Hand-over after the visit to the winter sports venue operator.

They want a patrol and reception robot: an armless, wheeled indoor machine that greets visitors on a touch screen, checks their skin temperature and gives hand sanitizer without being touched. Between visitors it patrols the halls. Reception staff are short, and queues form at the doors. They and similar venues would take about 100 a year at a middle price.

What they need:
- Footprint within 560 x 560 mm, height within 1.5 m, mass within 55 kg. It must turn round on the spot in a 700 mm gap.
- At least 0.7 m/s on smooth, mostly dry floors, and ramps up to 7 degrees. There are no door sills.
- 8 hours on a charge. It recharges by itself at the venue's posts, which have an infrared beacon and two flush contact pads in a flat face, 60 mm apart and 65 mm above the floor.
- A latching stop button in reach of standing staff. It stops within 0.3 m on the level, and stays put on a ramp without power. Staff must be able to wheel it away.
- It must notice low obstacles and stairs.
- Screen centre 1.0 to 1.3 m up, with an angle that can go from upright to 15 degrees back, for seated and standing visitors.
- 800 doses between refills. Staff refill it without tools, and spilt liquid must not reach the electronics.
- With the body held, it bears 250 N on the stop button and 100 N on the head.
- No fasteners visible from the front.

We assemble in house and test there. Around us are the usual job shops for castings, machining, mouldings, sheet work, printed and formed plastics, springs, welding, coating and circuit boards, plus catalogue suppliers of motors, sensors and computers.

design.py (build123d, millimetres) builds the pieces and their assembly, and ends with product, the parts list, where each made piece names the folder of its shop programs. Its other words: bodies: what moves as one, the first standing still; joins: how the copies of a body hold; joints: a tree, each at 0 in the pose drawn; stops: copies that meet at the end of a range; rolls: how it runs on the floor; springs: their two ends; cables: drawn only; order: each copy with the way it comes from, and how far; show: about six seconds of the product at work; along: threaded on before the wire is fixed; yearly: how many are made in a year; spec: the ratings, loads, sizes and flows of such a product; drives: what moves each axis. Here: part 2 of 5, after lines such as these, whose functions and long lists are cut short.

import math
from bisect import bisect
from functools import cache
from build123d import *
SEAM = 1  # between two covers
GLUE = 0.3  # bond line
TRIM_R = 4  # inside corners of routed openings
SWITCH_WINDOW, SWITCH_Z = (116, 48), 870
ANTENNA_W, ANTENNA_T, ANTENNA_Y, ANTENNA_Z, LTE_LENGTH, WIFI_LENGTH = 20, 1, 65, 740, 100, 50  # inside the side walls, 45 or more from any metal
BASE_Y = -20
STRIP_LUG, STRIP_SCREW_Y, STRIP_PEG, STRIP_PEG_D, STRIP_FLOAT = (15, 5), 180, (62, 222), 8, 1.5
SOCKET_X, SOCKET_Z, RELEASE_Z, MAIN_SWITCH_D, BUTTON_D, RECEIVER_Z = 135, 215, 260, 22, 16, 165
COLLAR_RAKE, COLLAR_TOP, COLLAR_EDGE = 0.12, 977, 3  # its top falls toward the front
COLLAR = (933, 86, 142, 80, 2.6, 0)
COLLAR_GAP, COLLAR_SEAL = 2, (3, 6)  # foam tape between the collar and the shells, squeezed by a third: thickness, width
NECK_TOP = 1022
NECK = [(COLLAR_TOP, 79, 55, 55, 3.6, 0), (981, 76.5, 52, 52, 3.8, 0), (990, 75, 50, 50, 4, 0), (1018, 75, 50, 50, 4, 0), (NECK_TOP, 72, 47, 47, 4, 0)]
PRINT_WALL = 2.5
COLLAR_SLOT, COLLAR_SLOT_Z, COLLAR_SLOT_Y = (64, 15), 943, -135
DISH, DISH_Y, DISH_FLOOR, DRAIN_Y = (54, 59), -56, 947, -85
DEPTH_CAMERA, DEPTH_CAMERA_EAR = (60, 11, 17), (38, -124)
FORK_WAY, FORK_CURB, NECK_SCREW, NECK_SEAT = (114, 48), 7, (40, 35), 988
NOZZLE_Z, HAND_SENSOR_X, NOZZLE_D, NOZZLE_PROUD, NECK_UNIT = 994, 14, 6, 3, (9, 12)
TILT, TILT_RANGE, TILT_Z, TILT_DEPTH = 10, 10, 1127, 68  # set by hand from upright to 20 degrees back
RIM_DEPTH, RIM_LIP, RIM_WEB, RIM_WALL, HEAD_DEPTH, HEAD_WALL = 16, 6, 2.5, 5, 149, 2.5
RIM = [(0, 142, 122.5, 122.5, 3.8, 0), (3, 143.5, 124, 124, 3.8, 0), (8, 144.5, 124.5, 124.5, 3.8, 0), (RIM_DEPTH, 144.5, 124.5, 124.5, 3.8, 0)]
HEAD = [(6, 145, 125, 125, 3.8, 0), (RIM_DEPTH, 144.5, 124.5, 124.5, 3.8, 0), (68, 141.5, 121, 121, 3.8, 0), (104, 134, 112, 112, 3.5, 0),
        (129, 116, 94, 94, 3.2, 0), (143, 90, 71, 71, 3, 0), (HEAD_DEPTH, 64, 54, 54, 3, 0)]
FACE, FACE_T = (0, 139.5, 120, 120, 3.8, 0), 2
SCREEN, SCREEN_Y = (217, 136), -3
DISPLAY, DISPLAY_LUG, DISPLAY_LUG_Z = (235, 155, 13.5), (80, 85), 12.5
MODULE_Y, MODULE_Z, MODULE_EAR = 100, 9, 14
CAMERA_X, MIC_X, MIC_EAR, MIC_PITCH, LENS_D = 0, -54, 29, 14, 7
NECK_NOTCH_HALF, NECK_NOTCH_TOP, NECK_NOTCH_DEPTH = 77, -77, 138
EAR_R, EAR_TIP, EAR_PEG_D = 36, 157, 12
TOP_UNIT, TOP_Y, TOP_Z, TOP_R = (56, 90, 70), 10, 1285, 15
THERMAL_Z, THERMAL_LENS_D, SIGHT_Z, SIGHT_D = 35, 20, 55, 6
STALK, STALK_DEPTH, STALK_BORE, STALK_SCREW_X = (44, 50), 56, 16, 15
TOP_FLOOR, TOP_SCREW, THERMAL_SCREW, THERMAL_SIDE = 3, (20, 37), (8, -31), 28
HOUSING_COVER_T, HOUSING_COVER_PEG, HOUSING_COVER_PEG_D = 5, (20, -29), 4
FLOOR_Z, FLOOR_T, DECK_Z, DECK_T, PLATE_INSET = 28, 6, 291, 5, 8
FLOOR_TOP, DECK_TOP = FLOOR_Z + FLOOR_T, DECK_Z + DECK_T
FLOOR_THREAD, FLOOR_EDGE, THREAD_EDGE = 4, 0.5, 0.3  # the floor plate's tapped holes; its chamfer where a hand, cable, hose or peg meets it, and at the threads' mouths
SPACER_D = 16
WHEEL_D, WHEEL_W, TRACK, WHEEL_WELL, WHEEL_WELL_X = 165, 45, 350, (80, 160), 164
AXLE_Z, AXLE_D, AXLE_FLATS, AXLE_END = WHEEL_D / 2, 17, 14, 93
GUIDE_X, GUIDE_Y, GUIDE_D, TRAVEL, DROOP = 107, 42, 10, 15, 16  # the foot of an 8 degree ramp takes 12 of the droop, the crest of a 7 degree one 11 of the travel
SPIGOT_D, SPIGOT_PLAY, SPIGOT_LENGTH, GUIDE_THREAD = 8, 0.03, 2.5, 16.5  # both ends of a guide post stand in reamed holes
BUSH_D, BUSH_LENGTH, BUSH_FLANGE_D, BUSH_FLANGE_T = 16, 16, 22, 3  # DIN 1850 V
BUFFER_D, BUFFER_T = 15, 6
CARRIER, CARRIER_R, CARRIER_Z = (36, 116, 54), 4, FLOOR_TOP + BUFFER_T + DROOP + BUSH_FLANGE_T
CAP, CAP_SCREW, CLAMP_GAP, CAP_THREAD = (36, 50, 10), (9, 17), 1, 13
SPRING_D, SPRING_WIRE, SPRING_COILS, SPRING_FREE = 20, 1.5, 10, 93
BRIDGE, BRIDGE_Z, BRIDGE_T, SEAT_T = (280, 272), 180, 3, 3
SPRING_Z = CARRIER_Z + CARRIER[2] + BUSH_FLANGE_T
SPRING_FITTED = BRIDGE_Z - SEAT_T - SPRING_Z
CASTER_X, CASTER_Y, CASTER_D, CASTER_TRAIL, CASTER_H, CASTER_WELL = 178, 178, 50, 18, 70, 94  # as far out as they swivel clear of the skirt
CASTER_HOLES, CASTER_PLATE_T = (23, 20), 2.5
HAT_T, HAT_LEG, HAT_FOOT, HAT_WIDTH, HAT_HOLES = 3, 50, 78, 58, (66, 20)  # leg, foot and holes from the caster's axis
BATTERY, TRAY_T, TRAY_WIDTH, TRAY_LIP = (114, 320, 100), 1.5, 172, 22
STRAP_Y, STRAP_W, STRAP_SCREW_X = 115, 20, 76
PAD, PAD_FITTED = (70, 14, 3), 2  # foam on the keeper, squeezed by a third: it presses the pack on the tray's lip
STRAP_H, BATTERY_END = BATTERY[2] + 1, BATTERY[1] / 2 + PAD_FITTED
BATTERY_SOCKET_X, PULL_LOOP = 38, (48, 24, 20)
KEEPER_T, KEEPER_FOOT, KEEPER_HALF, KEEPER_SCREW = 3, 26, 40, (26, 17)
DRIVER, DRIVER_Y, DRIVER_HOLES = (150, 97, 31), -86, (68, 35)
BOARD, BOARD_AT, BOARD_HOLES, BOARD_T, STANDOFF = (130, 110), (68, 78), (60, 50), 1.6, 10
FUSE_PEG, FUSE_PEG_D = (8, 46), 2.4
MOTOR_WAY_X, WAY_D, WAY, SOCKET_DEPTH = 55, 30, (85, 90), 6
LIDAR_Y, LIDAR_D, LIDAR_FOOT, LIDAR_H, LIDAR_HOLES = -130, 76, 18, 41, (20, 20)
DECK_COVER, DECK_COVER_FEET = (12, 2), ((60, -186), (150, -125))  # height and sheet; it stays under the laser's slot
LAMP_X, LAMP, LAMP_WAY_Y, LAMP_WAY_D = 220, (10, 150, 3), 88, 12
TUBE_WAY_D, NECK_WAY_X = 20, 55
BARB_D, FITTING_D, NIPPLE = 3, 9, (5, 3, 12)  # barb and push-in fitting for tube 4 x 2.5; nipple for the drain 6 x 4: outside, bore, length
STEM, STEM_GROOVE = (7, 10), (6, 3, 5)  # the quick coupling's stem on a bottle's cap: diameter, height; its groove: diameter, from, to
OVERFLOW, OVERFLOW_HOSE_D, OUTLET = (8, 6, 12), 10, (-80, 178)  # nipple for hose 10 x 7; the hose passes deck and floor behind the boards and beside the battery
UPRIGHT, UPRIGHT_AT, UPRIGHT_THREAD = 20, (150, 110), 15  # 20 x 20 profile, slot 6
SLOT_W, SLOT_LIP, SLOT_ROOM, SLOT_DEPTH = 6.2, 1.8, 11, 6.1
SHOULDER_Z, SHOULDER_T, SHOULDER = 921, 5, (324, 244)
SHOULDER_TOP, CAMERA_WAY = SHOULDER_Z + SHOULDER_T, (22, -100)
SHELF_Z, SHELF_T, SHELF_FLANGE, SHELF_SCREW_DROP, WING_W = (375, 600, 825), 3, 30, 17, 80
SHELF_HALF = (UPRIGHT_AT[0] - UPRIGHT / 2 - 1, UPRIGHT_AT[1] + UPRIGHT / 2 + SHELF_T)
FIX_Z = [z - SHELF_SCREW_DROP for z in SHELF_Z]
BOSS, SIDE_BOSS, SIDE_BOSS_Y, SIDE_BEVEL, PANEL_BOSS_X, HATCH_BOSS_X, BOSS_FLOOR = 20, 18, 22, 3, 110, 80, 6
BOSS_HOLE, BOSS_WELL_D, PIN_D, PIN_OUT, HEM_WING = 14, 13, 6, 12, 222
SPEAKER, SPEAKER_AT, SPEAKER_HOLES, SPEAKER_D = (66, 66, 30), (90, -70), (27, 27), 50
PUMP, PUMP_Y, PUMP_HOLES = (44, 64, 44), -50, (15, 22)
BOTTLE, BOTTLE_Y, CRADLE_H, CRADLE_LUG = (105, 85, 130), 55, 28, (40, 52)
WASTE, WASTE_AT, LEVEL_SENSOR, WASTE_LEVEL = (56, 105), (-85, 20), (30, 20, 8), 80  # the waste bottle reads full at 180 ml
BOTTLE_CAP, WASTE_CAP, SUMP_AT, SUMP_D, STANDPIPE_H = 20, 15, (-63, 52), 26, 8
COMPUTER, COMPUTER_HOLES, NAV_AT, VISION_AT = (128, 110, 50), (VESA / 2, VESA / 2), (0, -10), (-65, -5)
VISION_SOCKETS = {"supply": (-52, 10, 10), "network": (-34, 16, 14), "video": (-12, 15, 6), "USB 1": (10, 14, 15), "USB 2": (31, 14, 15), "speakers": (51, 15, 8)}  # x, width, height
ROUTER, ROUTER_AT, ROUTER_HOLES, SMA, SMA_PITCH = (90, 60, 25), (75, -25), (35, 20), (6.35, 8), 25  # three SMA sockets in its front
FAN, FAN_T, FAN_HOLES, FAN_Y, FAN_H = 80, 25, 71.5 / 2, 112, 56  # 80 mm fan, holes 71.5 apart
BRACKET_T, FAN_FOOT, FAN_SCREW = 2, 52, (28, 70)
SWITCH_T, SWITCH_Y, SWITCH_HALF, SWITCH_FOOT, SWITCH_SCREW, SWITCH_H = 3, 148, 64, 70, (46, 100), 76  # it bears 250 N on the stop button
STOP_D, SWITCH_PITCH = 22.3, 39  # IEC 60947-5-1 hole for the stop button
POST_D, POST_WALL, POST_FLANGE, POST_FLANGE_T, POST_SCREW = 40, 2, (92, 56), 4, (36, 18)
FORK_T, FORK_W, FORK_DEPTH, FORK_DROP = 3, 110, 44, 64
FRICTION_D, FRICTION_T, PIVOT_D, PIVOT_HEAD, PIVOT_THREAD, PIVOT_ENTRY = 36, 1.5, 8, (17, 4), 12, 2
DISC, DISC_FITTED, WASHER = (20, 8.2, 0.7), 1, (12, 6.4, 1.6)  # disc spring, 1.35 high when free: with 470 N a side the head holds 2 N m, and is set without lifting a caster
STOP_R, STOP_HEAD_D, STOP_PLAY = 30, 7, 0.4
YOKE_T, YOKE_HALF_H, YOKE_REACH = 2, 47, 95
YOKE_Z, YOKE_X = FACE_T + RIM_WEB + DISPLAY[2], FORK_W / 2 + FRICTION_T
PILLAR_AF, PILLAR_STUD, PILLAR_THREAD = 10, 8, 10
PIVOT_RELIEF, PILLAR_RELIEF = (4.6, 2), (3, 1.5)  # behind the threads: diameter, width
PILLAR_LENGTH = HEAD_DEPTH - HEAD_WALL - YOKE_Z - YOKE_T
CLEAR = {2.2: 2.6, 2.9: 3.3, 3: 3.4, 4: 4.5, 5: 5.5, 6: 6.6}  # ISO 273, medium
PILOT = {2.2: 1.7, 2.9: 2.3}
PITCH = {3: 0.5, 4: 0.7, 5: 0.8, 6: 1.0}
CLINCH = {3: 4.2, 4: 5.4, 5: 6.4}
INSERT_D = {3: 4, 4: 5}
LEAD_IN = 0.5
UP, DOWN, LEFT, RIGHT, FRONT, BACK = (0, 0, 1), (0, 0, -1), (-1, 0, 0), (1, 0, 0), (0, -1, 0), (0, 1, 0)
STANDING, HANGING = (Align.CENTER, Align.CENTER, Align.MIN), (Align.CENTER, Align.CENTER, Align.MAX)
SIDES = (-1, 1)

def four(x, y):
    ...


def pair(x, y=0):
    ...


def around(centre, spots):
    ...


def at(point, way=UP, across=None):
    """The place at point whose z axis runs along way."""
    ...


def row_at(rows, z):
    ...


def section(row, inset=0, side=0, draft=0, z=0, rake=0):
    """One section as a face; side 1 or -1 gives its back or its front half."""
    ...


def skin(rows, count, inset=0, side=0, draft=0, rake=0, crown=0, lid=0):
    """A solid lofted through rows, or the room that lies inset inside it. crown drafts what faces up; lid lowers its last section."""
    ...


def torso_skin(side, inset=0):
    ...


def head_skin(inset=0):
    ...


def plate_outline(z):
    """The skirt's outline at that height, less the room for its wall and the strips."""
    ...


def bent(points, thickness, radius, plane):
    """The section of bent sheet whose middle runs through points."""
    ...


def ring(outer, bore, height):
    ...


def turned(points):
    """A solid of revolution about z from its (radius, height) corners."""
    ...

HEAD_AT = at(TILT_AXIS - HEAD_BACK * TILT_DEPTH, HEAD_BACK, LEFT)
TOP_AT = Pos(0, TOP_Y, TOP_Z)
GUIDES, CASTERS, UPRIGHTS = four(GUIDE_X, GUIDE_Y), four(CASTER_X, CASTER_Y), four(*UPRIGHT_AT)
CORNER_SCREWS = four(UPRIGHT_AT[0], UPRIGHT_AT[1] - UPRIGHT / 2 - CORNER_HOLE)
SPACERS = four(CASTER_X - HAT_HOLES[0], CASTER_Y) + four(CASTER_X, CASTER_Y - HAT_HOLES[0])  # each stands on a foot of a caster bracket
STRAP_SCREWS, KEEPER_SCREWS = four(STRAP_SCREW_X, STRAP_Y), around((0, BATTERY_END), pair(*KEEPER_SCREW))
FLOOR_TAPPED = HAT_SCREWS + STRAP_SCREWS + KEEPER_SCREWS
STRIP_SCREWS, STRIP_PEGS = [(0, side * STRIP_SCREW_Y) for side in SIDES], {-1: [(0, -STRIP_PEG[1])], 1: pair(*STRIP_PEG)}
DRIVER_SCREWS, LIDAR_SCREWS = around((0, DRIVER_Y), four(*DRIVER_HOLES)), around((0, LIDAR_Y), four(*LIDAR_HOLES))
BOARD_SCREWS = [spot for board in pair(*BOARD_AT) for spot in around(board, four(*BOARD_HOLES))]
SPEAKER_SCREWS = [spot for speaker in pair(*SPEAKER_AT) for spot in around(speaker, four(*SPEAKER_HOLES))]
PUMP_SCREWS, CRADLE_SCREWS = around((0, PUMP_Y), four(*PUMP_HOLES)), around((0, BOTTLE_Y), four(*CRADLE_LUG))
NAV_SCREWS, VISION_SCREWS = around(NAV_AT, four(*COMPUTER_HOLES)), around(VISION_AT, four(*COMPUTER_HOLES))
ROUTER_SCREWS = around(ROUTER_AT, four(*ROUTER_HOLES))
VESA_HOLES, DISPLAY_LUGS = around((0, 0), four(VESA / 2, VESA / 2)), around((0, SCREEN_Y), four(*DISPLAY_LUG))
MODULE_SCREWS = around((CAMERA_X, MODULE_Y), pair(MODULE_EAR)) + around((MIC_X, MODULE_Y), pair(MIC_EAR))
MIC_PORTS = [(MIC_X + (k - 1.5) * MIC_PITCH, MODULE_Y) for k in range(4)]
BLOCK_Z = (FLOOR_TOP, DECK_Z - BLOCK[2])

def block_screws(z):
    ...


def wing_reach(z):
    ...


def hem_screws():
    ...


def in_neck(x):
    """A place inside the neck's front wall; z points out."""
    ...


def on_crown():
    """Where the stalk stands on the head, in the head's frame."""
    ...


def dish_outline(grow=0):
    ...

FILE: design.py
def make_collar():
    with BuildPart() as room:
        with BuildSketch(Plane.XY.offset(SHOULDER_Z - 20)):
            add(section(COLLAR, PRINT_WALL + 0.5))
        extrude(amount=100, dir=UP)
        split(bisect_by=Plane((0, 0, COLLAR_TOP - PRINT_WALL - 1), z_dir=(0, -COLLAR_RAKE, 1)), keep=Keep.BOTTOM)
        with BuildSketch(Plane.XY.offset(DISH_FLOOR - PRINT_WALL)):
            add(dish_outline(PRINT_WALL))
        extrude(amount=40, mode=Mode.SUBTRACT)
        with Locations((0, COLLAR_SLOT_Y + 2 - 10, COLLAR_SLOT_Z)):
            Box(COLLAR_SLOT[0] + 6, 20, COLLAR_SLOT[1] + 6, mode=Mode.SUBTRACT)
        with Locations(*[(x, y, COLLAR_SLOT_Z + 1) for x, y in pair(*DEPTH_CAMERA_EAR)]):
            Cylinder(3.5, 30, align=STANDING, mode=Mode.SUBTRACT)
    with BuildPart() as collar:
        with BuildSketch(Plane.XY.offset(SHOULDER_Z - 20)):
            add(section(COLLAR))
        extrude(amount=100, dir=UP)
        for z, keep in ((COLLAR[0], Keep.TOP), (COLLAR_TOP, Keep.BOTTOM)):
            split(bisect_by=Plane((0, 0, z), z_dir=(0, -COLLAR_RAKE, 1)), keep=keep)
        fillet(collar.faces().sort_by(Axis.Z)[-1].edges(), COLLAR_EDGE)
        add(room.part, mode=Mode.SUBTRACT)
        with Locations((0, 0, SHOULDER_TOP + SEAM)):
            Box(SHOULDER[0], SHOULDER[1] + 2 * SEAM, 30, align=HANGING, mode=Mode.SUBTRACT)
        with BuildSketch(Plane.XY.offset(DISH_FLOOR)):
            add(dish_outline())
        extrude(amount=40, mode=Mode.SUBTRACT)
        for y, less in ((COLLAR_SLOT_Y, 0), (COLLAR_SLOT_Y + 4, 4)):
            with BuildSketch(Plane.XZ.offset(-y)):
                with Locations((0, COLLAR_SLOT_Z)):
                    SlotOverall(COLLAR_SLOT[0] - less, COLLAR_SLOT[1] - less)
            extrude(amount=20, mode=Mode.SUBTRACT)
        for x, y in four(*NECK_SCREW):  # legs
            with Locations((x, y, SHOULDER_TOP)):
                Cylinder(5.5, COLLAR_TOP + COLLAR_RAKE * y - 1.5 - SHOULDER_TOP, align=STANDING)
                Cylinder(CLEAR[4] / 2, 70, align=STANDING, mode=Mode.SUBTRACT)
        with BuildSketch(Plane.XY.offset(COLLAR_TOP)):  # a curb keeps what seeps under the neck from the fork's way
            RectangleRounded(FORK_WAY[0] + 2 * PRINT_WALL, FORK_WAY[1] + 2 * PRINT_WALL, 3 + PRINT_WALL)
        extrude(amount=FORK_CURB, both=True)
        with BuildSketch(Plane.XY.offset(DISH_FLOOR)):
            RectangleRounded(*FORK_WAY, 3)
        extrude(amount=50, mode=Mode.SUBTRACT)
        with Locations((0, DRAIN_Y, DISH_FLOOR)):  # drain nipple
            Cylinder(NIPPLE[0] / 2, NIPPLE[2], align=HANGING)
            Cylinder(NIPPLE[1] / 2, NIPPLE[2], align=HANGING, mode=Mode.SUBTRACT)
        with Locations(*[(x, y, COLLAR_SLOT_Z + 1) for x, y in pair(*DEPTH_CAMERA_EAR)]):
            Cylinder(PILOT[2.2] / 2, 9, align=STANDING, mode=Mode.SUBTRACT)
    return collar.part


def make_collar_seal():  # stuck round the collar, just under the shells' outside
    thickness, width = COLLAR_SEAL
    inner, outer = ([section(COLLAR, inset).edge().position_at(k / 60, PositionMode.PARAMETER) for k in range(60)] for inset in (0, -thickness))
    heights = [max(point.Z for point, _ in torso_skin(1 if p.Y > 0 else -1).find_intersection_points(Axis(p, UP))) - GLUE for p in outer]
    rims = [Edge.make_spline([Vector(p.X, p.Y, z) for p, z in zip(points, heights)], periodic=True, parameters=list(range(61))) for points in (inner, outer)]
    with BuildPart() as seal:
        add(Solid.extrude(Face.make_surface_from_curves(*rims), Vector(0, 0, -width)))
    return seal.part


def make_collar_window():
    with BuildPart() as window:
        with BuildSketch():
            SlotOverall(COLLAR_SLOT[0] - 0.6, COLLAR_SLOT[1] - 0.6)
        extrude(amount=FACE_T)
    return window.part


def make_neck():
    with BuildPart() as room:
        with BuildSketch(Plane.XY.offset(COLLAR_TOP - 20)):
            add(section(NECK[2], PRINT_WALL))
        extrude(amount=100, dir=UP)
        split(bisect_by=Plane((0, 0, NECK_TOP - PRINT_WALL - 1), z_dir=(0, -COLLAR_RAKE, 1)), keep=Keep.BOTTOM)
        with Locations(*[(x, y + math.copysign(5, y), NECK_SEAT) for x, y in four(*NECK_SCREW)]):  # lugs
            Box(13, 23, 40, align=HANGING, mode=Mode.SUBTRACT)
    with BuildPart() as neck:
        add(skin(NECK, 16, rake=COLLAR_RAKE))
        add(room.part, mode=Mode.SUBTRACT)
        with BuildSketch(Plane.XY.offset(NECK_SEAT + 5)):
            RectangleRounded(*FORK_WAY, 3)
            with Locations(*four(*NECK_SCREW)):
                Circle(4.5)
        extrude(amount=50, mode=Mode.SUBTRACT)
        with Locations(*[(x, y, NECK_SEAT) for x, y in four(*NECK_SCREW)]):
            Cylinder(CLEAR[4] / 2, 30, align=HANGING, mode=Mode.SUBTRACT)
        with Locations(in_neck(0), in_neck(HAND_SENSOR_X)):
            Cylinder(NOZZLE_D / 2 + 0.15, 4 * PRINT_WALL, mode=Mode.SUBTRACT)
    return neck.part


# ---------------------------------------------------------------- head
def make_head_rim():
    floor, lip = FACE_T + RIM_WEB, row_at(HEAD, RIM_DEPTH + RIM_LIP)
    with BuildPart() as rim:
        add(skin(RIM, 8))
        with BuildSketch(Plane.XY.offset(RIM_DEPTH)):
            add(section(lip, HEAD_WALL + GLUE))
            with Locations((0, -100)):
                Rectangle(2 * NECK_NOTCH_HALF + 6, 100, mode=Mode.SUBTRACT)
        extrude(amount=RIM_LIP, dir=UP)
        with BuildSketch(Plane.XY.offset(floor)):
            add(section(lip, RIM_WALL))
        extrude(amount=30, dir=UP, mode=Mode.SUBTRACT)
        extrude(section(FACE, -GLUE), amount=FACE_T, dir=UP, mode=Mode.SUBTRACT)
        with Locations(*[(x, y, floor) for x, y in DISPLAY_LUGS]):
            Cylinder(4.5, DISPLAY_LUG_Z - floor, align=STANDING)
            Cylinder(INSERT_D[3] / 2, DISPLAY_LUG_Z - floor, align=STANDING, mode=Mode.SUBTRACT)
        with Locations(*[(x, y, MODULE_Z) for x, y in MODULE_SCREWS]):
            Cylinder(2.75, MODULE_Z - floor, align=HANGING)
            Cylinder(PILOT[2.2] / 2, MODULE_Z - FACE_T - 1, align=HANGING, mode=Mode.SUBTRACT)
        with BuildSketch():
            with Locations((0, SCREEN_Y)):
                Rectangle(SCREEN[0] + SEAM, SCREEN[1] + SEAM)
            with Locations((CAMERA_X, MODULE_Y)):
                Circle(LENS_D / 2 + 0.5)
            with Locations(*MIC_PORTS):
                Circle(1.5)
        extrude(amount=floor, mode=Mode.SUBTRACT)
    return rim.part


def make_face_plate():
    with BuildPart() as plate:
        with BuildSketch():
            add(section(FACE))
            with Locations((0, SCREEN_Y)):
                Rectangle(SCREEN[0] + SEAM, SCREEN[1] + SEAM, mode=Mode.SUBTRACT)
            with Locations((CAMERA_X, MODULE_Y)):
                Circle(LENS_D / 2 + 0.25, mode=Mode.SUBTRACT)
            with Locations(*MIC_PORTS):
                Circle(1, mode=Mode.SUBTRACT)
        extrude(amount=FACE_T, dir=UP)
    return plate.part


def neck_notch():
    with BuildSketch(Plane((0, NECK_NOTCH_TOP, NECK_NOTCH_DEPTH), x_dir=RIGHT, z_dir=(0, -1, 1))) as notch:
        with Locations((0, -100)):
            RectangleRounded(2 * NECK_NOTCH_HALF, 200, 2 * TRIM_R)
    return notch.sketch


def make_head_shell():
    with BuildPart() as shell:
        add(head_skin())
        add(head_skin(HEAD_WALL), mode=Mode.SUBTRACT)
        split(bisect_by=Plane.XY.offset(RIM_DEPTH + GLUE))
        extrude(neck_notch(), amount=70, both=True, mode=Mode.SUBTRACT)
        with Locations(*[(x, y, HEAD_DEPTH) for x, y in VESA_HOLES]):
            Cylinder(CLEAR[4] / 2, 12, mode=Mode.SUBTRACT)
        with Locations(at((0, 0, TILT_DEPTH), RIGHT)):
            Cylinder(EAR_PEG_D / 2, 400, mode=Mode.SUBTRACT)
        with Locations(on_crown()):
            Cylinder(STALK_BORE / 2, 14, mode=Mode.SUBTRACT)
            with Locations(*pair(STALK_SCREW_X)):
                Cylinder(CLEAR[2.9] / 2, 14, mode=Mode.SUBTRACT)
    return shell.part


def make_ear():
    """In the head's frame, on its +x side."""
    root = row_at(HEAD, TILT_DEPTH)[1]
    with BuildPart() as ear:
        with BuildSketch(Plane.XY.offset(TILT_DEPTH)):
            with BuildLine():
                Polyline((EAR_TIP, 0), (root - 15, 0), (root - 15, EAR_R + 1), (root - 2, EAR_R))
                Spline((root - 2, EAR_R), (root + 9, EAR_R - 11), (EAR_TIP, 0), tangents=((1, -0.2), (0, -1)))
            make_face()
        revolve(axis=Axis((0, 0, TILT_DEPTH), RIGHT))
        add(head_skin(-GLUE), mode=Mode.SUBTRACT)
        with Locations(at((root - 5, 0, TILT_DEPTH), RIGHT)):  # locating peg
            Cylinder(EAR_PEG_D / 2 - 0.2, 8, align=STANDING)
    return ear.part


def make_top_stalk():
    inside = (TOP_UNIT[0] - 2 * PRINT_WALL - 0.6, TOP_UNIT[1] - 2 * PRINT_WALL - 0.6)
    head = TOP_AT.inverse() * HEAD_AT
    with BuildPart() as stalk:
        with BuildSketch():
            RectangleRounded(*STALK, 8)
        extrude(amount=-50)
        add(head * head_skin(-0.25), mode=Mode.SUBTRACT)
        with Locations(*[at((x, y, -13), RIGHT) for x in (-STALK[0] / 2, STALK[0] / 2) for y in (-12, 12)]):
            Box(7, 18, 5, mode=Mode.SUBTRACT)
        with BuildSketch():
            RectangleRounded(*inside, 3)
        extrude(amount=TOP_FLOOR)
        with Locations((0, THERMAL_SCREW[1] + 4, TOP_FLOOR)):  # the thermal camera's pedestal
            Box(THERMAL_SIDE - 2, 18, THERMAL_Z - THERMAL_SIDE / 2 - TOP_FLOOR, align=STANDING)
        with Locations(*pair(*THERMAL_SCREW)):
            Cylinder(CLEAR[3] / 2, 30, align=STANDING, mode=Mode.SUBTRACT)
        with Locations(*four(*TOP_SCREW)):
            Cylinder(CLEAR[2.2] / 2, TOP_FLOOR, align=STANDING, mode=Mode.SUBTRACT)
        with Locations(*pair(*HOUSING_COVER_PEG)):
            Cylinder(HOUSING_COVER_PEG_D / 2, TOP_FLOOR, align=STANDING, mode=Mode.SUBTRACT)
        with Locations(head * on_crown() * Pos(0, 0, -2)):
            Cylinder(STALK_BORE / 2, 45, align=STANDING, mode=Mode.SUBTRACT)
            with Locations(*pair(STALK_SCREW_X)):
                Cylinder(PILOT[2.9] / 2, 14, align=STANDING, mode=Mode.SUBTRACT)
    return stalk.part


def make_top_housing():
    width, depth, height = TOP_UNIT
    with BuildPart() as housing:
        with BuildSketch(Plane.XZ):
            Rectangle(width, height, align=(Align.CENTER, Align.MIN))
            fillet(vertices().group_by(Axis.Y)[-1], TOP_R)
        extrude(amount=depth / 2, both=True)
        fillet([e for e in housing.edges() if abs(e.center().Y) > depth / 2 - 1 and e.center().Z > 1], 5)
        offset(amount=-PRINT_WALL, openings=housing.faces().sort_by(Axis.Z)[0])
        with Locations(*[(x + math.copysign(1.5, x), y + math.copysign(1.5, y), TOP_FLOOR) for x, y in four(*TOP_SCREW)]):
            Box(9, 9, 12, align=STANDING)
        with Locations(*[(x, y, TOP_FLOOR) for x, y in four(*TOP_SCREW)]):
            Cylinder(PILOT[2.2] / 2, 9, align=STANDING, mode=Mode.SUBTRACT)
        with BuildSketch(Plane.XZ.offset(depth / 2 - 6)):
            with Locations((0, THERMAL_Z)):
                Circle(THERMAL_LENS_D / 2)
            with Locations((0, SIGHT_Z)):
                Circle(SIGHT_D / 2)
        extrude(amount=6, mode=Mode.SUBTRACT)
        with BuildSketch(Plane.YZ):
            with Locations((-6, SIGHT_Z - 3)):
                SlotOverall(44, 7, rotation=-20)
        extrude(amount=width, both=True, mode=Mode.SUBTRACT)
    return housing.part


def make_housing_cover():  # taped under the stalk's floor, over the screw heads in front of the stalk; its pegs only place it
    front, back = 1 - TOP_UNIT[1] / 2, -STALK[1] / 2 - 0.4
    with BuildPart() as cover:
        with BuildSketch():
            with Locations((0, (front + back) / 2)):
                RectangleRounded(TOP_UNIT[0] - 2, back - front, 4)
        extrude(amount=-HOUSING_COVER_T)
        with Locations(*pair(*HOUSING_COVER_PEG)):
            Cylinder(HOUSING_COVER_PEG_D / 2 - 0.05, TOP_FLOOR, align=STANDING)
        with Locations(*pair(*THERMAL_SCREW), *pair(TOP_SCREW[0], -TOP_SCREW[1])):
            Cylinder(3.4, HOUSING_COVER_T - 1.5, align=HANGING, mode=Mode.SUBTRACT)
    return cover.part


# ---------------------------------------------------------------- chassis
def round_holes(*groups):
    """Cuts (diameter, places) out of the sketch in hand."""
    for diameter, spots in groups:
        with Locations(*spots):
            Circle(diameter / 2, mode=Mode.SUBTRACT)


def floor_blank():
    """The floor plate before its edges are broken."""
    with BuildPart() as plate:
        with BuildSketch():
            add(plate_outline(FLOOR_TOP))
            with Locations(*pair(WHEEL_WELL_X)):
                RectangleRounded(*WHEEL_WELL, 8, mode=Mode.SUBTRACT)
            with Locations(*four(CASTER_X + CASTER_WELL / 2, CASTER_Y + CASTER_WELL / 2)):  # the corners are open for the casters
                RectangleRounded(2 * CASTER_WELL, 2 * CASTER_WELL, CASTER_WELL / 2, mode=Mode.SUBTRACT)
            round_holes((SPIGOT_D, GUIDES), (CLEAR[6], SPACERS), (FLOOR_THREAD, FLOOR_TAPPED), (CLEAR[4], block_screws(FLOOR_TOP)),
                        (STRIP_PEG_D + 0.5, STRIP_PEGS[-1] + STRIP_PEGS[1]), (LAMP_WAY_D, pair(LAMP_X, LAMP_WAY_Y)), (OVERFLOW_HOSE_D + 1, [OUTLET]))
        extrude(amount=FLOOR_T, dir=UP)
    return plate.part


def open_rims(face):
    """The outline of a face of the floor plate, and all that is wider than a guide post's seat: wheel wells, peg holes, and the ways for cables and hose."""
    return [wire for wire in face.wires() if round(wire.bounding_box().size.X, 1) > SPIGOT_D]


def make_floor_plate():
    with BuildPart() as plate:
        add(floor_blank())
        chamfer([edge for face in plate.faces().filter_by(Plane.XY) for rim in open_rims(face) for edge in rim.edges()], FLOOR_EDGE)
        chamfer([edge for edge in plate.edges().filter_by(GeomType.CIRCLE) if math.isclose(edge.radius, FLOOR_THREAD / 2)], THREAD_EDGE)
    return plate.part


def make_deck():
    with BuildPart() as deck:
        with BuildSketch():
            add(plate_outline(DECK_TOP))
            round_holes((CLEAR[6], SPACERS + around((0, -BASE_Y), UPRIGHTS)), (CLEAR[4], block_screws(BLOCK_Z[1])), (WAY_D, around((0, -BASE_Y), pair(*WAY))))
            round_holes((CLEAR[3], LIDAR_SCREWS), (CLINCH[4], STRIP_SCREWS), (CLINCH[5], around((0, -BASE_Y), CORNER_SCREWS)), (TUBE_WAY_D, [OUTLET]))
        extrude(amount=DECK_T, dir=UP)
    return deck.part


def make_deck_cover():
    """It hides the screw heads in front of the uprights. Its notch is open to the back, so that it passes the scanner."""
    height, sheet = DECK_COVER
    back = -BASE_Y - UPRIGHT_AT[1] - UPRIGHT / 2 - 2
    with BuildPart() as cover:
        with BuildSketch(Plane.XY.offset(height - sheet)):
            add(plate_outline(DECK_TOP + height))
            with Locations((0, back + 200)):
                Rectangle(600, 400, mode=Mode.SUBTRACT)
            with Locations((0, LIDAR_Y - LIDAR_D / 2 - 1.5 + 100)):
                SlotOverall(200, LIDAR_D + 3, rotation=90, mode=Mode.SUBTRACT)
        extrude(amount=sheet, dir=UP)
        with Locations(*[spot for foot in DECK_COVER_FEET for spot in pair(*foot)]):
            Box(16, 12, height, align=STANDING)
    return cover.part


SPACER_Z = FLOOR_TOP + HAT_T
SPACER_LENGTH, GUIDE_LENGTH = DECK_Z - SPACER_Z, BRIDGE_Z - FLOOR_TOP + 2 * SPIGOT_LENGTH
# The corners of each end of a rod, from the face inward: radius, depth.
SPACER_END = [(SPACER_D / 2 - LEAD_IN, 0), (SPACER_D / 2, LEAD_IN)]
SPIGOT_R = (SPIGOT_D - SPIGOT_PLAY) / 2
GUIDE_END = [(SPIGOT_R - LEAD_IN, 0), (SPIGOT_R, LEAD_IN), (SPIGOT_R, SPIGOT_LENGTH), (GUIDE_D / 2 - 0.3, SPIGOT_LENGTH), (GUIDE_D / 2, SPIGOT_LENGTH + 0.3)]


def tapped_rod(end, length, thread, depth):
    """A rod whose ends are alike, with a thread in each."""
    with BuildPart() as rod:
        add(turned([(0, 0), *end, *[(r, length - z) for r, z in end[::-1]], (0, length)]))
        with Locations(at((0, 0, 0)), at((0, 0, length), DOWN)):
            Cylinder(thread / 2, depth, align=STANDING, mode=Mode.SUBTRACT)
            Cylinder((thread - PITCH[thread]) / 2, depth + 4, align=STANDING, mode=Mode.SUBTRACT)
    return rod.part


def make_spacer_post():
    return tapped_rod(SPACER_END, SPACER_LENGTH, 6, UPRIGHT_THREAD)


def make_guide_post():
    return tapped_rod(GUIDE_END, GUIDE_LENGTH, 5, GUIDE_THREAD)


SEAT_LENGTH = BRIDGE_Z - SPRING_Z - BUFFER_T - TRAVEL
SEAT_BORE = GUIDE_D + 0.2


def seat_profile():
    return [(BUFFER_D / 2 - LEAD_IN, -SEAT_LENGTH), (BUFFER_D / 2, LEAD_IN - SEAT_LENGTH), (BUFFER_D / 2, -SEAT_T), (BUSH_FLANGE_D / 2, -SEAT_T), (BUSH_FLANGE_D / 2, 0)]


def make_spring_seat():  # guides the spring and ends the upward travel
    return turned([(SEAT_BORE / 2, -SEAT_LENGTH), *seat_profile(), (SEAT_BORE / 2, 0)])


def make_wheel_spring():
    return ring(SPRING_D, SPRING_D - 2 * SPRING_WIRE, SPRING_FITTED)


AXLE_SEAT = AXLE_Z - AXLE_FLATS / 2 - CARRIER_Z
CAP_SEAT = AXLE_SEAT + AXLE_FLATS - CLAMP_GAP
CAP_ROOM, AXLE_ROOM = CAP[1] + 2, AXLE_D + 0.1


def make_wheel_carrier():
    with BuildPart() as carrier:
        with BuildSketch():
            RectangleRounded(*CARRIER[:2], CARRIER_R)
        extrude(amount=CARRIER[2])
        for z, width in ((CAP_SEAT, CAP_ROOM), (AXLE_SEAT, AXLE_ROOM)):
            with Locations((0, 0, z)):
                Box(CARRIER[0], width, CARRIER[2], align=STANDING, mode=Mode.SUBTRACT)
        with Locations(*[(0, side * GUIDE_Y, CARRIER[2]) for side in SIDES]):
            Hole(BUSH_D / 2)
        chamfer(carrier.edges().filter_by(GeomType.CIRCLE).filter_by(lambda e: abs(e.radius - BUSH_D / 2) < 0.01), LEAD_IN)
        with Locations(*[(x, y, CAP_SEAT) for x, y in four(*CAP_SCREW)]):
            Cylinder(2.5, CAP_THREAD, align=HANGING, mode=Mode.SUBTRACT)
            Cylinder(2.1, CAP_THREAD + 4, align=HANGING, mode=Mode.SUBTRACT)
    return carrier.part


def make_axle_cap():
    with BuildPart() as cap:
        with BuildSketch():
            RectangleRounded(*CAP[:2], 3)
            round_holes((CLEAR[5], four(*CAP_SCREW)))
        extrude(amount=CAP[2])
    return cap.part


def hat(span, height, length, width, thickness):
    """A top-hat section that stands on z = 0, span wide and height high inside."""
    side, top, foot = (span + thickness) / 2, height + thickness / 2, thickness / 2
    points = [(-length / 2, foot), (-side, foot), (-side, top), (side, top), (side, foot), (length / 2, foot)]
    return extrude(bent(points, thickness, thickness, Plane.XZ), amount=width / 2, both=True, mode=Mode.PRIVATE)


def make_caster_bracket():
    """It reaches out over an open corner of the floor plate, on two legs toward -x and -y."""
    leg, top, foot = -HAT_LEG - HAT_T / 2, CASTER_H - FLOOR_TOP + HAT_T / 2, HAT_T / 2
    with BuildPart() as bracket:
        for plane in (Plane.XZ, Plane.YZ):
            extrude(bent([(-HAT_FOOT, foot), (leg, foot), (leg, top), (HAT_WIDTH / 2, top)], HAT_T, HAT_T, plane), amount=HAT_WIDTH / 2, both=True)
        with BuildSketch():
            for diameter, across in ((CLEAR[4], -HAT_HOLES[1]), (CLEAR[6], 0), (CLEAR[4], HAT_HOLES[1])):
                with Locations((-HAT_HOLES[0], across), (across, -HAT_HOLES[0])):
                    Circle(diameter / 2)
            with Locations(*four(*CASTER_HOLES)):
                Circle(CLEAR[5] / 2)
        extrude(amount=CASTER_H, mode=Mode.SUBTRACT)
    return bracket.part


def make_battery_tray():
    mid, end = TRAY_T / 2, BATTERY[1] / 2
    with BuildPart() as tray:
        extrude(bent([(-end - mid, TRAY_LIP), (-end - mid, mid), (end, mid)], TRAY_T, TRAY_T, Plane.YZ), amount=TRAY_WIDTH / 2, both=True)
        with Locations(*STRAP_SCREWS):
            Hole(CLEAR[4] / 2)
    return tray.part


def make_battery_strap():
    with BuildPart() as strap:
        add(hat(BATTERY[0] + 2, STRAP_H, TRAY_WIDTH, STRAP_W, TRAY_T))
        with Locations(*pair(STRAP_SCREW_X)):
            Hole(CLEAR[4] / 2)
    return strap.part


def make_bridge_plate():  # ties the guide posts, and carries the driver and the boards
    with BuildPart() as plate:
        with BuildSketch():
            RectangleRounded(*BRIDGE, 8)
            round_holes((SPIGOT_D, GUIDES), (CLEAR[4], DRIVER_SCREWS), (CLINCH[3], BOARD_SCREWS), (WAY_D, pair(MOTOR_WAY_X)))
            RectangleRounded(56, 44, 8, mode=Mode.SUBTRACT)
        extrude(amount=BRIDGE_T)
    return plate.part


def bare_board(*holes):
    with BuildPart() as board:
        with BuildSketch():
            RectangleRounded(*BOARD, 3)
            round_holes((3.2, four(*BOARD_HOLES)), *holes)
        extrude(amount=BOARD_T)
    return board.part


def make_power_board():
    return bare_board((FUSE_PEG_D, [FUSE_PEG]))


def make_control_board():
    return bare_board()


# ---------------------------------------------------------------- frame
def upright_outline():
    face, neck = UPRIGHT / 2, SLOT_ROOM / 2 - (SLOT_DEPTH - SLOT_LIP - 1.3)
    slot = [(SLOT_W / 2, 0), (SLOT_W / 2, SLOT_LIP), (SLOT_ROOM / 2, SLOT_LIP), (SLOT_ROOM / 2, SLOT_LIP + 1.3), (neck, SLOT_DEPTH)]
    side = [(-face + 1, 0), *[(-x, d) for x, d in slot], *slot[::-1], (face - 1, 0)]
    return [tuple(Vector(x, d - face).rotate(Axis.Z, turn))[:2] for turn in (0, 90, 180, 270) for x, d in side]


def make_upright():
    length = SHOULDER_Z - DECK_TOP
    with BuildPart() as upright:
        with BuildSketch():
            Polygon(*upright_outline(), align=None)
            Circle(2.5, mode=Mode.SUBTRACT)
        extrude(amount=length)
        with Locations(at((0, 0, 0)), at((0, 0, length), DOWN)):
            Cylinder(3, UPRIGHT_THREAD, align=STANDING, mode=Mode.SUBTRACT)
        with Locations(*[at((0, 0, z - DECK_TOP), BACK) for z in FIX_Z]):  # they set the shelves' heights
            Hole(CLEAR[5] / 2)
    return upright.part

def shelf(level, *holes):
    """Its top is z = 0. Front and back flanges bolt to the uprights, the wings reach the shells."""
    mid, low, drop = -SHELF_T / 2, -SHELF_FLANGE, -SHELF_SCREW_DROP
    wing, flange = wing_reach(FIX_Z[level]) + mid, SHELF_HALF[1] + mid
    with BuildPart() as part:
        extrude(bent([(-flange, low), (-flange, mid), (flange, mid), (flange, low)], SHELF_T, SHELF_T, Plane.YZ), amount=SHELF_HALF[0], both=True)
        if level:
            extrude(bent([(-wing, low), (-wing, mid), (wing, mid), (wing, low)], SHELF_T, SHELF_T, Plane.XZ), amount=WING_W / 2, both=True)
            with Locations(*[at((0, side * SIDE_BOSS_Y, drop), RIGHT) for side in SIDES]):
                Hole(CLINCH[4] / 2)
        else:
            Box(2 * HEM_WING, WING_W, SHELF_T, align=HANGING)
        with Locations((0, -flange, low), (0, flange, low)):
            Box(2 * UPRIGHT_AT[0] + UPRIGHT, SHELF_T, SHELF_FLANGE - 3 * SHELF_T, align=STANDING)
        with Locations(*[at((x, 0, drop), BACK) for x, _ in pair(UPRIGHT_AT[0])]):
            Hole(CLEAR[5] / 2)
        if level == 1:  # for the hatch's thumb screw
            with Locations(at((0, flange, drop), BACK)):
                Cylinder(CLINCH[5] / 2, 2 * SHELF_T, mode=Mode.SUBTRACT)
        else:  # for the front panel's screws, the driver that reaches them, and the hatch's pins
            for diameter, x, y in ((CLEAR[4], PANEL_BOSS_X, -flange), (11, PANEL_BOSS_X, flange), (CLEAR[PIN_D], HATCH_BOSS_X, flange)):
                with Locations(*[at((side * x, y, drop), BACK) for side in SIDES]):
                    Cylinder(diameter / 2, 2 * SHELF_T, mode=Mode.SUBTRACT)
        with BuildSketch():
            for diameter, spots in ((WAY_D, pair(*WAY)), *holes):
                with Locations(*spots):
                    Circle(diameter / 2)
        extrude(amount=-SHELF_T, mode=Mode.SUBTRACT)
    return part.part


def make_bottom_shelf():
    return shelf(0, (SPEAKER_D, pair(*SPEAKER_AT)), (CLEAR[3], SPEAKER_SCREWS + PUMP_SCREWS + CRADLE_SCREWS), (CLEAR[4], hem_screws()),
                 (OVERFLOW_HOSE_D + 2, [SUMP_AT]))


def make_middle_shelf():
    return shelf(1, (CLEAR[4], NAV_SCREWS), (CLINCH[4], pair(*FAN_SCREW)), (TUBE_WAY_D, [(0, DRAIN_Y)]))


def make_top_shelf():
    return shelf(2, (CLEAR[4], VISION_SCREWS), (CLEAR[3], ROUTER_SCREWS), (CLINCH[4], pair(*SWITCH_SCREW)), (TUBE_WAY_D, [(0, DRAIN_Y)]))


def make_shoulder_plate():  # it roofs the vision computer and the router
    with BuildPart() as plate:
        with BuildSketch():
            RectangleRounded(*SHOULDER, 12)
            round_holes((CLEAR[6], UPRIGHTS), (WAY_D, [(0, 0)]), (CLINCH[5], four(*POST_SCREW) + CORNER_SCREWS), (CLINCH[4], four(*NECK_SCREW)),
                        (TUBE_WAY_D, [(0, DRAIN_Y), CAMERA_WAY]), (LAMP_WAY_D, pair(NECK_WAY_X)))
        extrude(amount=SHOULDER_T)
    return plate.part


def angle_bracket(thickness, foot, height, half, screws, face_holes=()):
    """Its face stands at y = 0 and looks to the back; its foot lies on z = 0 in front of it."""
    mid = thickness / 2
    with BuildPart() as bracket:
        extrude(bent([(-foot, mid), (-mid, mid), (-mid, height)], thickness, thickness, Plane.YZ), amount=half, both=True)
        with Locations(*screws):
            Hole(CLEAR[4] / 2)
        for diameter, spots in face_holes:
            with BuildSketch(Plane.XZ):
                with Locations(*spots):
                    Circle(diameter / 2)
            extrude(amount=thickness, mode=Mode.SUBTRACT)
    return bracket.part


def make_battery_keeper():  # closes the tray at the rear
    return angle_bracket(KEEPER_T, KEEPER_FOOT, TRAY_LIP, KEEPER_HALF, pair(KEEPER_SCREW[0], -KEEPER_SCREW[1]))


def make_fan_bracket():
    return angle_bracket(BRACKET_T, FAN_FOOT, FAN_H + FAN / 2 + 5, FAN / 2 + 5, pair(FAN_SCREW[0], FAN_SCREW[1] - FAN_Y),
                         [(FAN - 4, [(0, FAN_H)]), (5.2, around((0, FAN_H), four(FAN_HOLES, FAN_HOLES)))])


def make_switch_panel():
    z = SWITCH_Z - SHELF_Z[2]
    return angle_bracket(SWITCH_T, SWITCH_FOOT, SWITCH_H, SWITCH_HALF, pair(SWITCH_SCREW[0], SWITCH_SCREW[1] - SWITCH_Y),
                         [(STOP_D, [(0, z)]), (BUTTON_D + 0.4, pair(SWITCH_PITCH, z))])


CRADLE_FLOOR, CRADLE_INSIDE = 5, (BOTTLE[0] + 2, BOTTLE[1] + 2)


def make_drip_cradle():
    """One tray under both bottles, with a post for the waste bottle's level sensor. Its sump joins the pockets; what rises over the standpipe leaves by the overflow hose."""
    waste, sump = around((0, -BOTTLE_Y), (WASTE_AT, SUMP_AT))
    post_y, post_h = waste[1] - WASTE[0] / 2 - 1, PRINT_WALL + WASTE_LEVEL + LEVEL_SENSOR[1] / 2 + 2
    with BuildPart() as cradle:
        with BuildSketch():
            RectangleRounded(CRADLE_INSIDE[0] + 2 * PRINT_WALL, CRADLE_INSIDE[1] + 2 * PRINT_WALL, 12 + PRINT_WALL)
            with Locations(*four(*CRADLE_LUG)):
                SlotOverall(22, 9, rotation=90)
            with Locations(waste):
                Circle(WASTE[0] / 2 + 1 + PRINT_WALL)
            with Locations(sump):
                Circle(SUMP_D / 2 + PRINT_WALL)
            with Locations((-CRADLE_INSIDE[0] / 2 - PRINT_WALL, (waste[1] + sump[1]) / 2)):  # web where the three walls meet
                Circle(3 * PRINT_WALL)
        extrude(amount=CRADLE_H)
        with Locations((waste[0], post_y + 4, 0)):
            Box(LEVEL_SENSOR[0] + 1 + 2 * PRINT_WALL, 12, post_h, align=(Align.CENTER, Align.MAX, Align.MIN))
        with Locations((waste[0], post_y, CRADLE_H)):
            Box(2 * LEVEL_SENSOR[0], 4, post_h, align=(Align.CENTER, Align.MIN, Align.MIN), mode=Mode.SUBTRACT)
        with Locations((waste[0], post_y - PRINT_WALL - 0.5, 0)):
            Box(LEVEL_SENSOR[0] + 1, 10, post_h, align=(Align.CENTER, Align.MAX, Align.MIN), mode=Mode.SUBTRACT)
        with BuildSketch(Plane.XY.offset(PRINT_WALL)):
            RectangleRounded(*CRADLE_INSIDE, 12)
            with Locations(waste):
                Circle(WASTE[0] / 2 + 1)
            with Locations(sump):
                Circle(SUMP_D / 2)
        extrude(amount=CRADLE_H, mode=Mode.SUBTRACT)
        with Locations((*sump, -OVERFLOW[2])):
            Cylinder(OVERFLOW[0] / 2, OVERFLOW[2] + STANDPIPE_H, align=STANDING)
            Cylinder(OVERFLOW[1] / 2, OVERFLOW[2] + STANDPIPE_H, align=STANDING, mode=Mode.SUBTRACT)
        with Locations(*[(x, 0, PRINT_WALL) for x in (-42, -14, 14, 42)]):
            Box(3, CRADLE_INSIDE[1] - 26, CRADLE_FLOOR - PRINT_WALL, align=STANDING)
        with Locations(*four(*CRADLE_LUG)):
            Cylinder(PILOT[2.9] / 2, 10, align=STANDING, mode=Mode.SUBTRACT)
    return cradle.part


# ---------------------------------------------------------------- neck and head tilt
POST_LENGTH = TILT_Z - FORK_DROP - SHOULDER_TOP - POST_FLANGE_T


def make_neck_flange():
    with BuildPart() as flange:
        with BuildSketch():
            RectangleRounded(*POST_FLANGE, 8)
            round_holes((CLEAR[5], four(*POST_SCREW)), (POST_D - 2 * POST_WALL, [(0, 0)]))
        extrude(amount=POST_FLANGE_T)
    return flange.part


def make_neck_post():
    return ring(POST_D, POST_D - 2 * POST_WALL, POST_LENGTH)


def make_neck_fork():  # its origin is on the tilt axis
    side, web = (FORK_W - FORK_T) / 2, FORK_T / 2 - FORK_DROP
    with BuildPart() as fork:
        extrude(bent([(-side, 0), (-side, web), (side, web), (side, 0)], FORK_T, FORK_T, Plane.XZ), amount=FORK_DEPTH / 2, both=True)
        with Locations(at((-side, 0, 0), RIGHT), at((side, 0, 0), RIGHT)):
            Cylinder(FORK_DEPTH / 2, FORK_T)
        Hole(WAY_D / 2)
        with Locations(at((0, 0, 0), RIGHT)):
            Hole(PIVOT_D / 2 + 0.05)
        with Locations(at((0, 0, -STOP_R), RIGHT)):
            Hole(CLEAR[4] / 2)
    return fork.part


def make_head_yoke():  # in the head's frame
    ear, web = YOKE_X + YOKE_T / 2, YOKE_Z + YOKE_T / 2
    swing = TILT_RANGE - math.degrees(STOP_PLAY / STOP_R)
    with BuildPart() as yoke:
        extrude(bent([(-ear, YOKE_REACH), (-ear, web), (ear, web), (ear, YOKE_REACH)], YOKE_T, YOKE_T, Plane.XZ), amount=YOKE_HALF_H, both=True)
        fillet(yoke.edges().filter_by(Axis.X).group_by(Axis.Z)[-1], 15)
        with BuildSketch(Plane.YZ):
            with Locations((0, TILT_DEPTH)):
                Circle(PIVOT_D / 2 + 0.05)
            with BuildLine(mode=Mode.PRIVATE) as way:
                CenterArc((0, TILT_DEPTH), STOP_R, 180 - TILT - swing, 2 * swing)
            SlotArc(way.line.edge(), STOP_HEAD_D + 2 * STOP_PLAY)
        extrude(amount=100, both=True, mode=Mode.SUBTRACT)
        with BuildSketch():
            with Locations(*VESA_HOLES):
                Circle(CLEAR[4] / 2)
            RectangleRounded(52, 44, 8)
        extrude(amount=YOKE_Z + YOKE_T, mode=Mode.SUBTRACT)
    return yoke.part


PIVOT_SHOULDER = PIVOT_ENTRY + FRICTION_T + YOKE_T + DISC_FITTED


def stud(d, length, root, relief):
    """The corners of a threaded end under z = 0, with its chamfer and relief."""
    return [(0, -length), (root / 2, -length), (d / 2, (d - root) / 2 - length), (d / 2, -relief), (root / 2, -relief), (root / 2, 0)]


def make_pivot_pin():  # its shoulder, z = 0, ends inside the fork, so that the nut sets the friction
    with BuildPart() as pin:
        with BuildSketch(Plane.XY.offset(PIVOT_SHOULDER)):
            RegularPolygon(PIVOT_HEAD[0] / 2, 6, major_radius=False)
        extrude(amount=PIVOT_HEAD[1])
        add(turned([*stud(6, PIVOT_THREAD, *PIVOT_RELIEF), (PIVOT_D / 2 - 0.3, 0), (PIVOT_D / 2, 0.3), (PIVOT_D / 2, PIVOT_SHOULDER), (0, PIVOT_SHOULDER)]))
    return pin.part


def make_friction_washer():
    return ring(FRICTION_D, PIVOT_D + 0.4, FRICTION_T)


def make_head_pillar():  # screws the yoke to the display, and carries the head shell
    with BuildPart() as pillar:
        with BuildSketch():
            RegularPolygon(PILLAR_AF / 2, 6, major_radius=False)
        extrude(amount=PILLAR_LENGTH)
        add(turned([*stud(4, PILLAR_STUD, *PILLAR_RELIEF), (0, 0)]))
        with Locations((0, 0, PILLAR_LENGTH)):
            Cylinder(2, PILLAR_THREAD, align=HANGING, mode=Mode.SUBTRACT)
            Cylinder(1.65, PILLAR_THREAD + 3, align=HANGING, mode=Mode.SUBTRACT)
    return pillar.part


# ---------------------------------------------------------------- hub motor, bought; z runs outward along the axle
RIM_R, MAGNET_R, STATOR_R, BEARING, BEARING_Z = 66, 60, 55, (17, 35, 10), (-23, 8)  # bearings 6003
BACK_RING_R, BACK_RING_T, MAGNET_W = 58.5, 3, 22  # the steel ring that closes the magnets' flux, cast into the hub
BRAKE_R, BRAKE_Z, BRAKE_DISC_R, BRAKE_DISC_Z = 44, (-48, -26), 34, (-32.5, -30)


def make_motor_axle():
    shoulder = GUIDE_X + CARRIER[0] / 2 - TRACK / 2
    with BuildPart() as axle:
        add(turned([(4, -AXLE_END), (AXLE_D / 2 - 1, -AXLE_END), (AXLE_D / 2, 1 - AXLE_END), (AXLE_D / 2, BEARING_Z[0] + BEARING[2]), (11, BEARING_Z[0] + BEARING[2]),
                    (11, BEARING_Z[1]), (AXLE_D / 2, BEARING_Z[1]), (AXLE_D / 2, 18), (0, 18), (0, -4), (4, -4)]))
        with Locations(*[(side * (AXLE_FLATS / 2 + 5), 0, shoulder) for side in SIDES]):
            Box(10, 20, AXLE_END, align=HANGING, mode=Mode.SUBTRACT)
    return axle.part


def make_motor_stator():
    with BuildPart() as stator:
        add(turned([(11, -6), (16, -6), (16, -2), (34, -2), (34, -10), (40, -10), (40, 10), (34, 10), (34, 2), (16, 2), (16, 6), (11, 6)]))
        with BuildSketch():
            with PolarLocations(46, 27):
                Rectangle(14, 4.5)
            with PolarLocations(STATOR_R - 1.5, 27):
                Rectangle(2.5, 10)
        extrude(amount=10, both=True)
    return stator.part


def make_motor_winding():
    with BuildPart() as winding:
        add(turned([(41, 10), (52, 10), (52, 12), (50, 14), (43, 14), (41, 12)]))
    return winding.part


def back_ring():
    return Pos(0, 0, -MAGNET_W / 2) * ring(2 * (BACK_RING_R + BACK_RING_T), 2 * BACK_RING_R, MAGNET_W)


def make_motor_magnets():
    with BuildPart() as magnets:
        add(back_ring())
        with PolarLocations(STATOR_R + 2.1, 30):
            Box(3, 10.5, MAGNET_W)
    return magnets.part


def make_motor_hub():
    outer, seat = WHEEL_W / 2, BEARING[1] / 2
    with BuildPart() as hub:
        add(turned([(0, 19.5), (15, 19.5), (15, 18), (seat, 18), (seat, BEARING_Z[1]), (22, BEARING_Z[1]), (22, 17), (MAGNET_R, 17), (MAGNET_R, -18),
                    (RIM_R, -18), (RIM_R, 21), (MAGNET_R, 21), (56, 19.5), (26, 19.5), (22, outer), (0, outer)]))
        add(back_ring(), mode=Mode.SUBTRACT)
    return hub.part


def make_motor_cover():
    seat, z = BEARING[1] / 2, BEARING_Z[0]
    with BuildPart() as cover:
        add(turned([(AXLE_D / 2 + 0.3, z - 2), (22, z - 2), (26, -21), (RIM_R, -21), (RIM_R, -18), (MAGNET_R, -18), (MAGNET_R, -16), (56, -16), (56, -18), (22, -18),
                    (22, z + BEARING[2]), (seat, z + BEARING[2]), (seat, z), (15, z), (15, z - 0.5), (AXLE_D / 2 + 0.3, z - 0.5)]))
        with Locations((0, 0, -21)):
            with PolarLocations(62, 6):
                Cylinder(3, 1.5, align=HANGING)
    return cover.part


def make_motor_encoder():
    with BuildPart() as encoder:
        add(Pos(0, 0, -9) * ring(62, 22, 3))
        with Locations((26, 0, -9)):
            Box(8, 14, 5, align=HANGING)
    return encoder.part


def make_encoder_ring():
    return ring(60, 46, 3)


def make_brake_magnet():
    """Keyed on the axle, with its coil, springs, armature and pressure plate; it stands released."""
    (back, front), (low, high) = BRAKE_Z, BRAKE_DISC_Z
    return turned([(AXLE_D / 2, back), (BRAKE_R - 1, back), (BRAKE_R, back + 1), (BRAKE_R, front), (21, front), (21, high + 0.2), (BRAKE_DISC_R + 1, high + 0.2),
                   (BRAKE_DISC_R + 1, low - 0.2), (AXLE_D / 2, low - 0.2)])


def make_brake_disc():
    """Lined on both sides, and splined to the motor's cover."""
    (low, high), cover = BRAKE_DISC_Z, BEARING_Z[0] - 2
    return turned([(AXLE_D / 2 + 0.5, low), (BRAKE_DISC_R, low), (BRAKE_DISC_R, high), (20, high), (20, cover), (AXLE_D / 2 + 0.5, cover)])


def make_inner_ring():
    return ring(22.8, BEARING[0], BEARING[2])


def make_outer_ring():
    return ring(BEARING[1], 23.2, BEARING[2])


def make_tyre():
    with BuildPart() as tyre:
        with BuildSketch(Plane.XZ):
            with Locations((RIM_R, 0)):
                Rectangle(WHEEL_D / 2 - RIM_R, WHEEL_W, align=(Align.MIN, Align.CENTER))
            fillet(vertices().group_by(Axis.X)[-1], 10)
            with Locations((WHEEL_D / 2, -7), (WHEEL_D / 2, 7)):
                Rectangle(4, 3, mode=Mode.SUBTRACT)
        revolve(axis=Axis.Z)
    return tyre.part


# ---------------------------------------------------------------- other bought units
RACE_Z = CASTER_H - CASTER_PLATE_T - 7


def make_caster_plate():  # its origin is on the floor
    with BuildPart() as plate:
        with BuildSketch(Plane.XY.offset(CASTER_H)):
            RectangleRounded(2 * CASTER_HOLES[0] + 14, 2 * CASTER_HOLES[1] + 14, 6)
            round_holes((CLEAR[5], four(*CASTER_HOLES)))
        extrude(amount=-CASTER_PLATE_T)
        add(turned([(0, RACE_Z - 6.1), (8, RACE_Z - 6.1), (8, RACE_Z - 4.1), (5, RACE_Z - 4.1), (5, RACE_Z), (19, RACE_Z), (19, CASTER_H - 1), (0, CASTER_H - 1)]))
    return plate.part


def make_caster_fork():
    with BuildPart() as fork:
        with BuildSketch(Plane.YZ):
            Polygon((-14, RACE_Z - 1), (CASTER_TRAIL - 7, CASTER_D / 2 - 6), (CASTER_TRAIL + 7, CASTER_D / 2 - 6), (CASTER_TRAIL + 7, CASTER_D / 2 + 8), (14, RACE_Z - 1), align=None)
        extrude(amount=13.5, both=True)
        Box(22, 100, 100 + 2 * RACE_Z, mode=Mode.SUBTRACT)
        add(Pos(0, 0, RACE_Z - 4) * ring(40, 10.2, 3.9))
        with Locations(at((0, CASTER_TRAIL, CASTER_D / 2), RIGHT)):
            Cylinder(3, 31)
    return fork.part


def make_caster_wheel():
    r = CASTER_D / 2
    return turned([(3.05, -10.7), (8, -10.7), (10, -7), (r - 8, -7), (r - 7, -10), (r - 3, -10), (r, -6), (r, 6), (r - 3, 10), (r - 7, 10), (r - 8, 7), (10, 7), (8, 10.7), (3.05, 10.7)])


def make_bush():  # DIN 1850 V; its flange stands on z = 0
    bore, end = GUIDE_D / 2 + 0.025, BUSH_FLANGE_T - BUSH_LENGTH
    return turned([(bore, end), (BUSH_D / 2 - LEAD_IN, end), (BUSH_D / 2, end + LEAD_IN), (BUSH_D / 2, 0), (BUSH_FLANGE_D / 2, 0), (BUSH_FLANGE_D / 2, BUSH_FLANGE_T),
                   (bore + LEAD_IN, BUSH_FLANGE_T), (bore, BUSH_FLANGE_T - LEAD_IN)])


def make_buffer():
    return ring(BUFFER_D, GUIDE_D + 0.2, BUFFER_T)


def grommet(hole, length=8):
    r = hole / 2
    return turned([(r - 2, -length), (r - LEAD_IN, -length), (r, 1 - length), (r, 0), (r + 2, 0), (r + 2, 1.5), (r - 1, 1.5), (r - 2, 0.5)])


def cased(size, radius=3, holes=(), thread=0, fins=0, sockets=()):
    """A unit in its case, standing on z = 0: tapped from below, finned on top, with (x, width, height) sockets in its back."""
    with BuildPart() as unit:
        with BuildSketch():
            RectangleRounded(*size[:2], radius)
        extrude(amount=size[2])
        if fins:
            with Locations((0, 0, size[2])):
                with GridLocations((size[0] - 16) / fins, 0, fins, 1):
                    Box((size[0] - 16) / fins - 2.5, size[1], size[2] / 5, align=HANGING, mode=Mode.SUBTRACT)
        for x, width, height in sockets:
            with Locations((x, size[1] / 2, size[2] * 0.4)):
                Box(width, 2 * SOCKET_DEPTH, height, mode=Mode.SUBTRACT)
        if holes:
            with Locations(*holes):
                Cylinder(thread / 2, min(2 * thread + 1, size[2] - 1), align=STANDING, mode=Mode.SUBTRACT)
    return unit.part


def make_battery():
    width, reach, height = PULL_LOOP
    with BuildPart() as pack:
        add(cased(BATTERY, 5, sockets=[(-BATTERY_SOCKET_X, 16, 9), (BATTERY_SOCKET_X, 11, 6)]))
        chamfer(pack.edges().group_by(Axis.Z)[-1] + pack.edges().group_by(Axis.Z)[0], 2)
        with BuildSketch(Plane.XY.offset(BATTERY[2] - 10)):
            with Locations((0, BATTERY[1] / 2)):
                RectangleRounded(width, 2 * reach, 12)
                RectangleRounded(width - 4, 2 * reach - 4, 10, mode=Mode.SUBTRACT)
        extrude(amount=-height)
    return pack.part


def make_battery_pad():
    with BuildPart() as pad:
        Box(*PAD, align=STANDING)
    return pad.part


def make_motor_driver():
    return cased(DRIVER, 2, four(*DRIVER_HOLES), 4, 14, [(-MOTOR_WAY_X, 22, 9), (-22, 18, 9), (10, 14, 8), (MOTOR_WAY_X, 22, 9)])


def make_navigation_computer():
    return cased(COMPUTER, 6, four(*COMPUTER_HOLES), 4, 16, [(-50, 10, 10), (-25, 16, 14), (0, 16, 14), (25, 14, 15), (48, 14, 15)])


def make_vision_computer():
    return cased(COMPUTER, 4, four(*COMPUTER_HOLES), 4, 12, VISION_SOCKETS.values())


def make_router():
    with BuildPart() as router:
        add(cased(ROUTER, 4, four(*ROUTER_HOLES), 3, sockets=[(-32, 9, 9), (-8, 16, 13), (16, 16, 13)]))
        with Locations(*[at((k * SMA_PITCH, -ROUTER[1] / 2, 0.4 * ROUTER[2]), FRONT) for k in (-1, 0, 1)]):
            Cylinder(SMA[0] / 2, SMA[1], align=STANDING)
    return router.part


def antenna(length):
    return cased((ANTENNA_W, length, ANTENNA_T), 2)


def make_speaker():  # it sounds downward
    with BuildPart() as speaker:
        add(cased(SPEAKER, 6, four(*SPEAKER_HOLES), 3, sockets=[(0, 8, 5)]))
        Cone(SPEAKER_D / 2, 8, 9, align=STANDING, mode=Mode.SUBTRACT)
    return speaker.part


def make_pump():
    with BuildPart() as pump:
        add(cased((PUMP[0], PUMP[1], 8), 3, four(*PUMP_HOLES), 3))
        with Locations(at((0, -PUMP[1] / 2, PUMP[2] / 2 + 2), BACK)):
            Cylinder(20, 22, align=STANDING)
            Cylinder(14, PUMP[1], align=STANDING)
        with Locations((0, 0, 8)):
            Box(16, PUMP[1] - 8, 4, align=STANDING)
        with Locations(*[(x, y, PUMP[2] - 8) for x, y in pair(10, 11 - PUMP[1] / 2)]):
            Cylinder(FITTING_D / 2, 18, align=STANDING)
    return pump.part


def stem_outline():
    """The stem that a quick coupling latches on, from its foot to its tip."""
    (r, height), (groove, low, high) = (STEM[0] / 2, STEM[1]), STEM_GROOVE
    return [(r, 0), (r, low), (groove / 2, low), (groove / 2, high), (r, high), (r, height - 1), (r - 1, height), (0, height)]
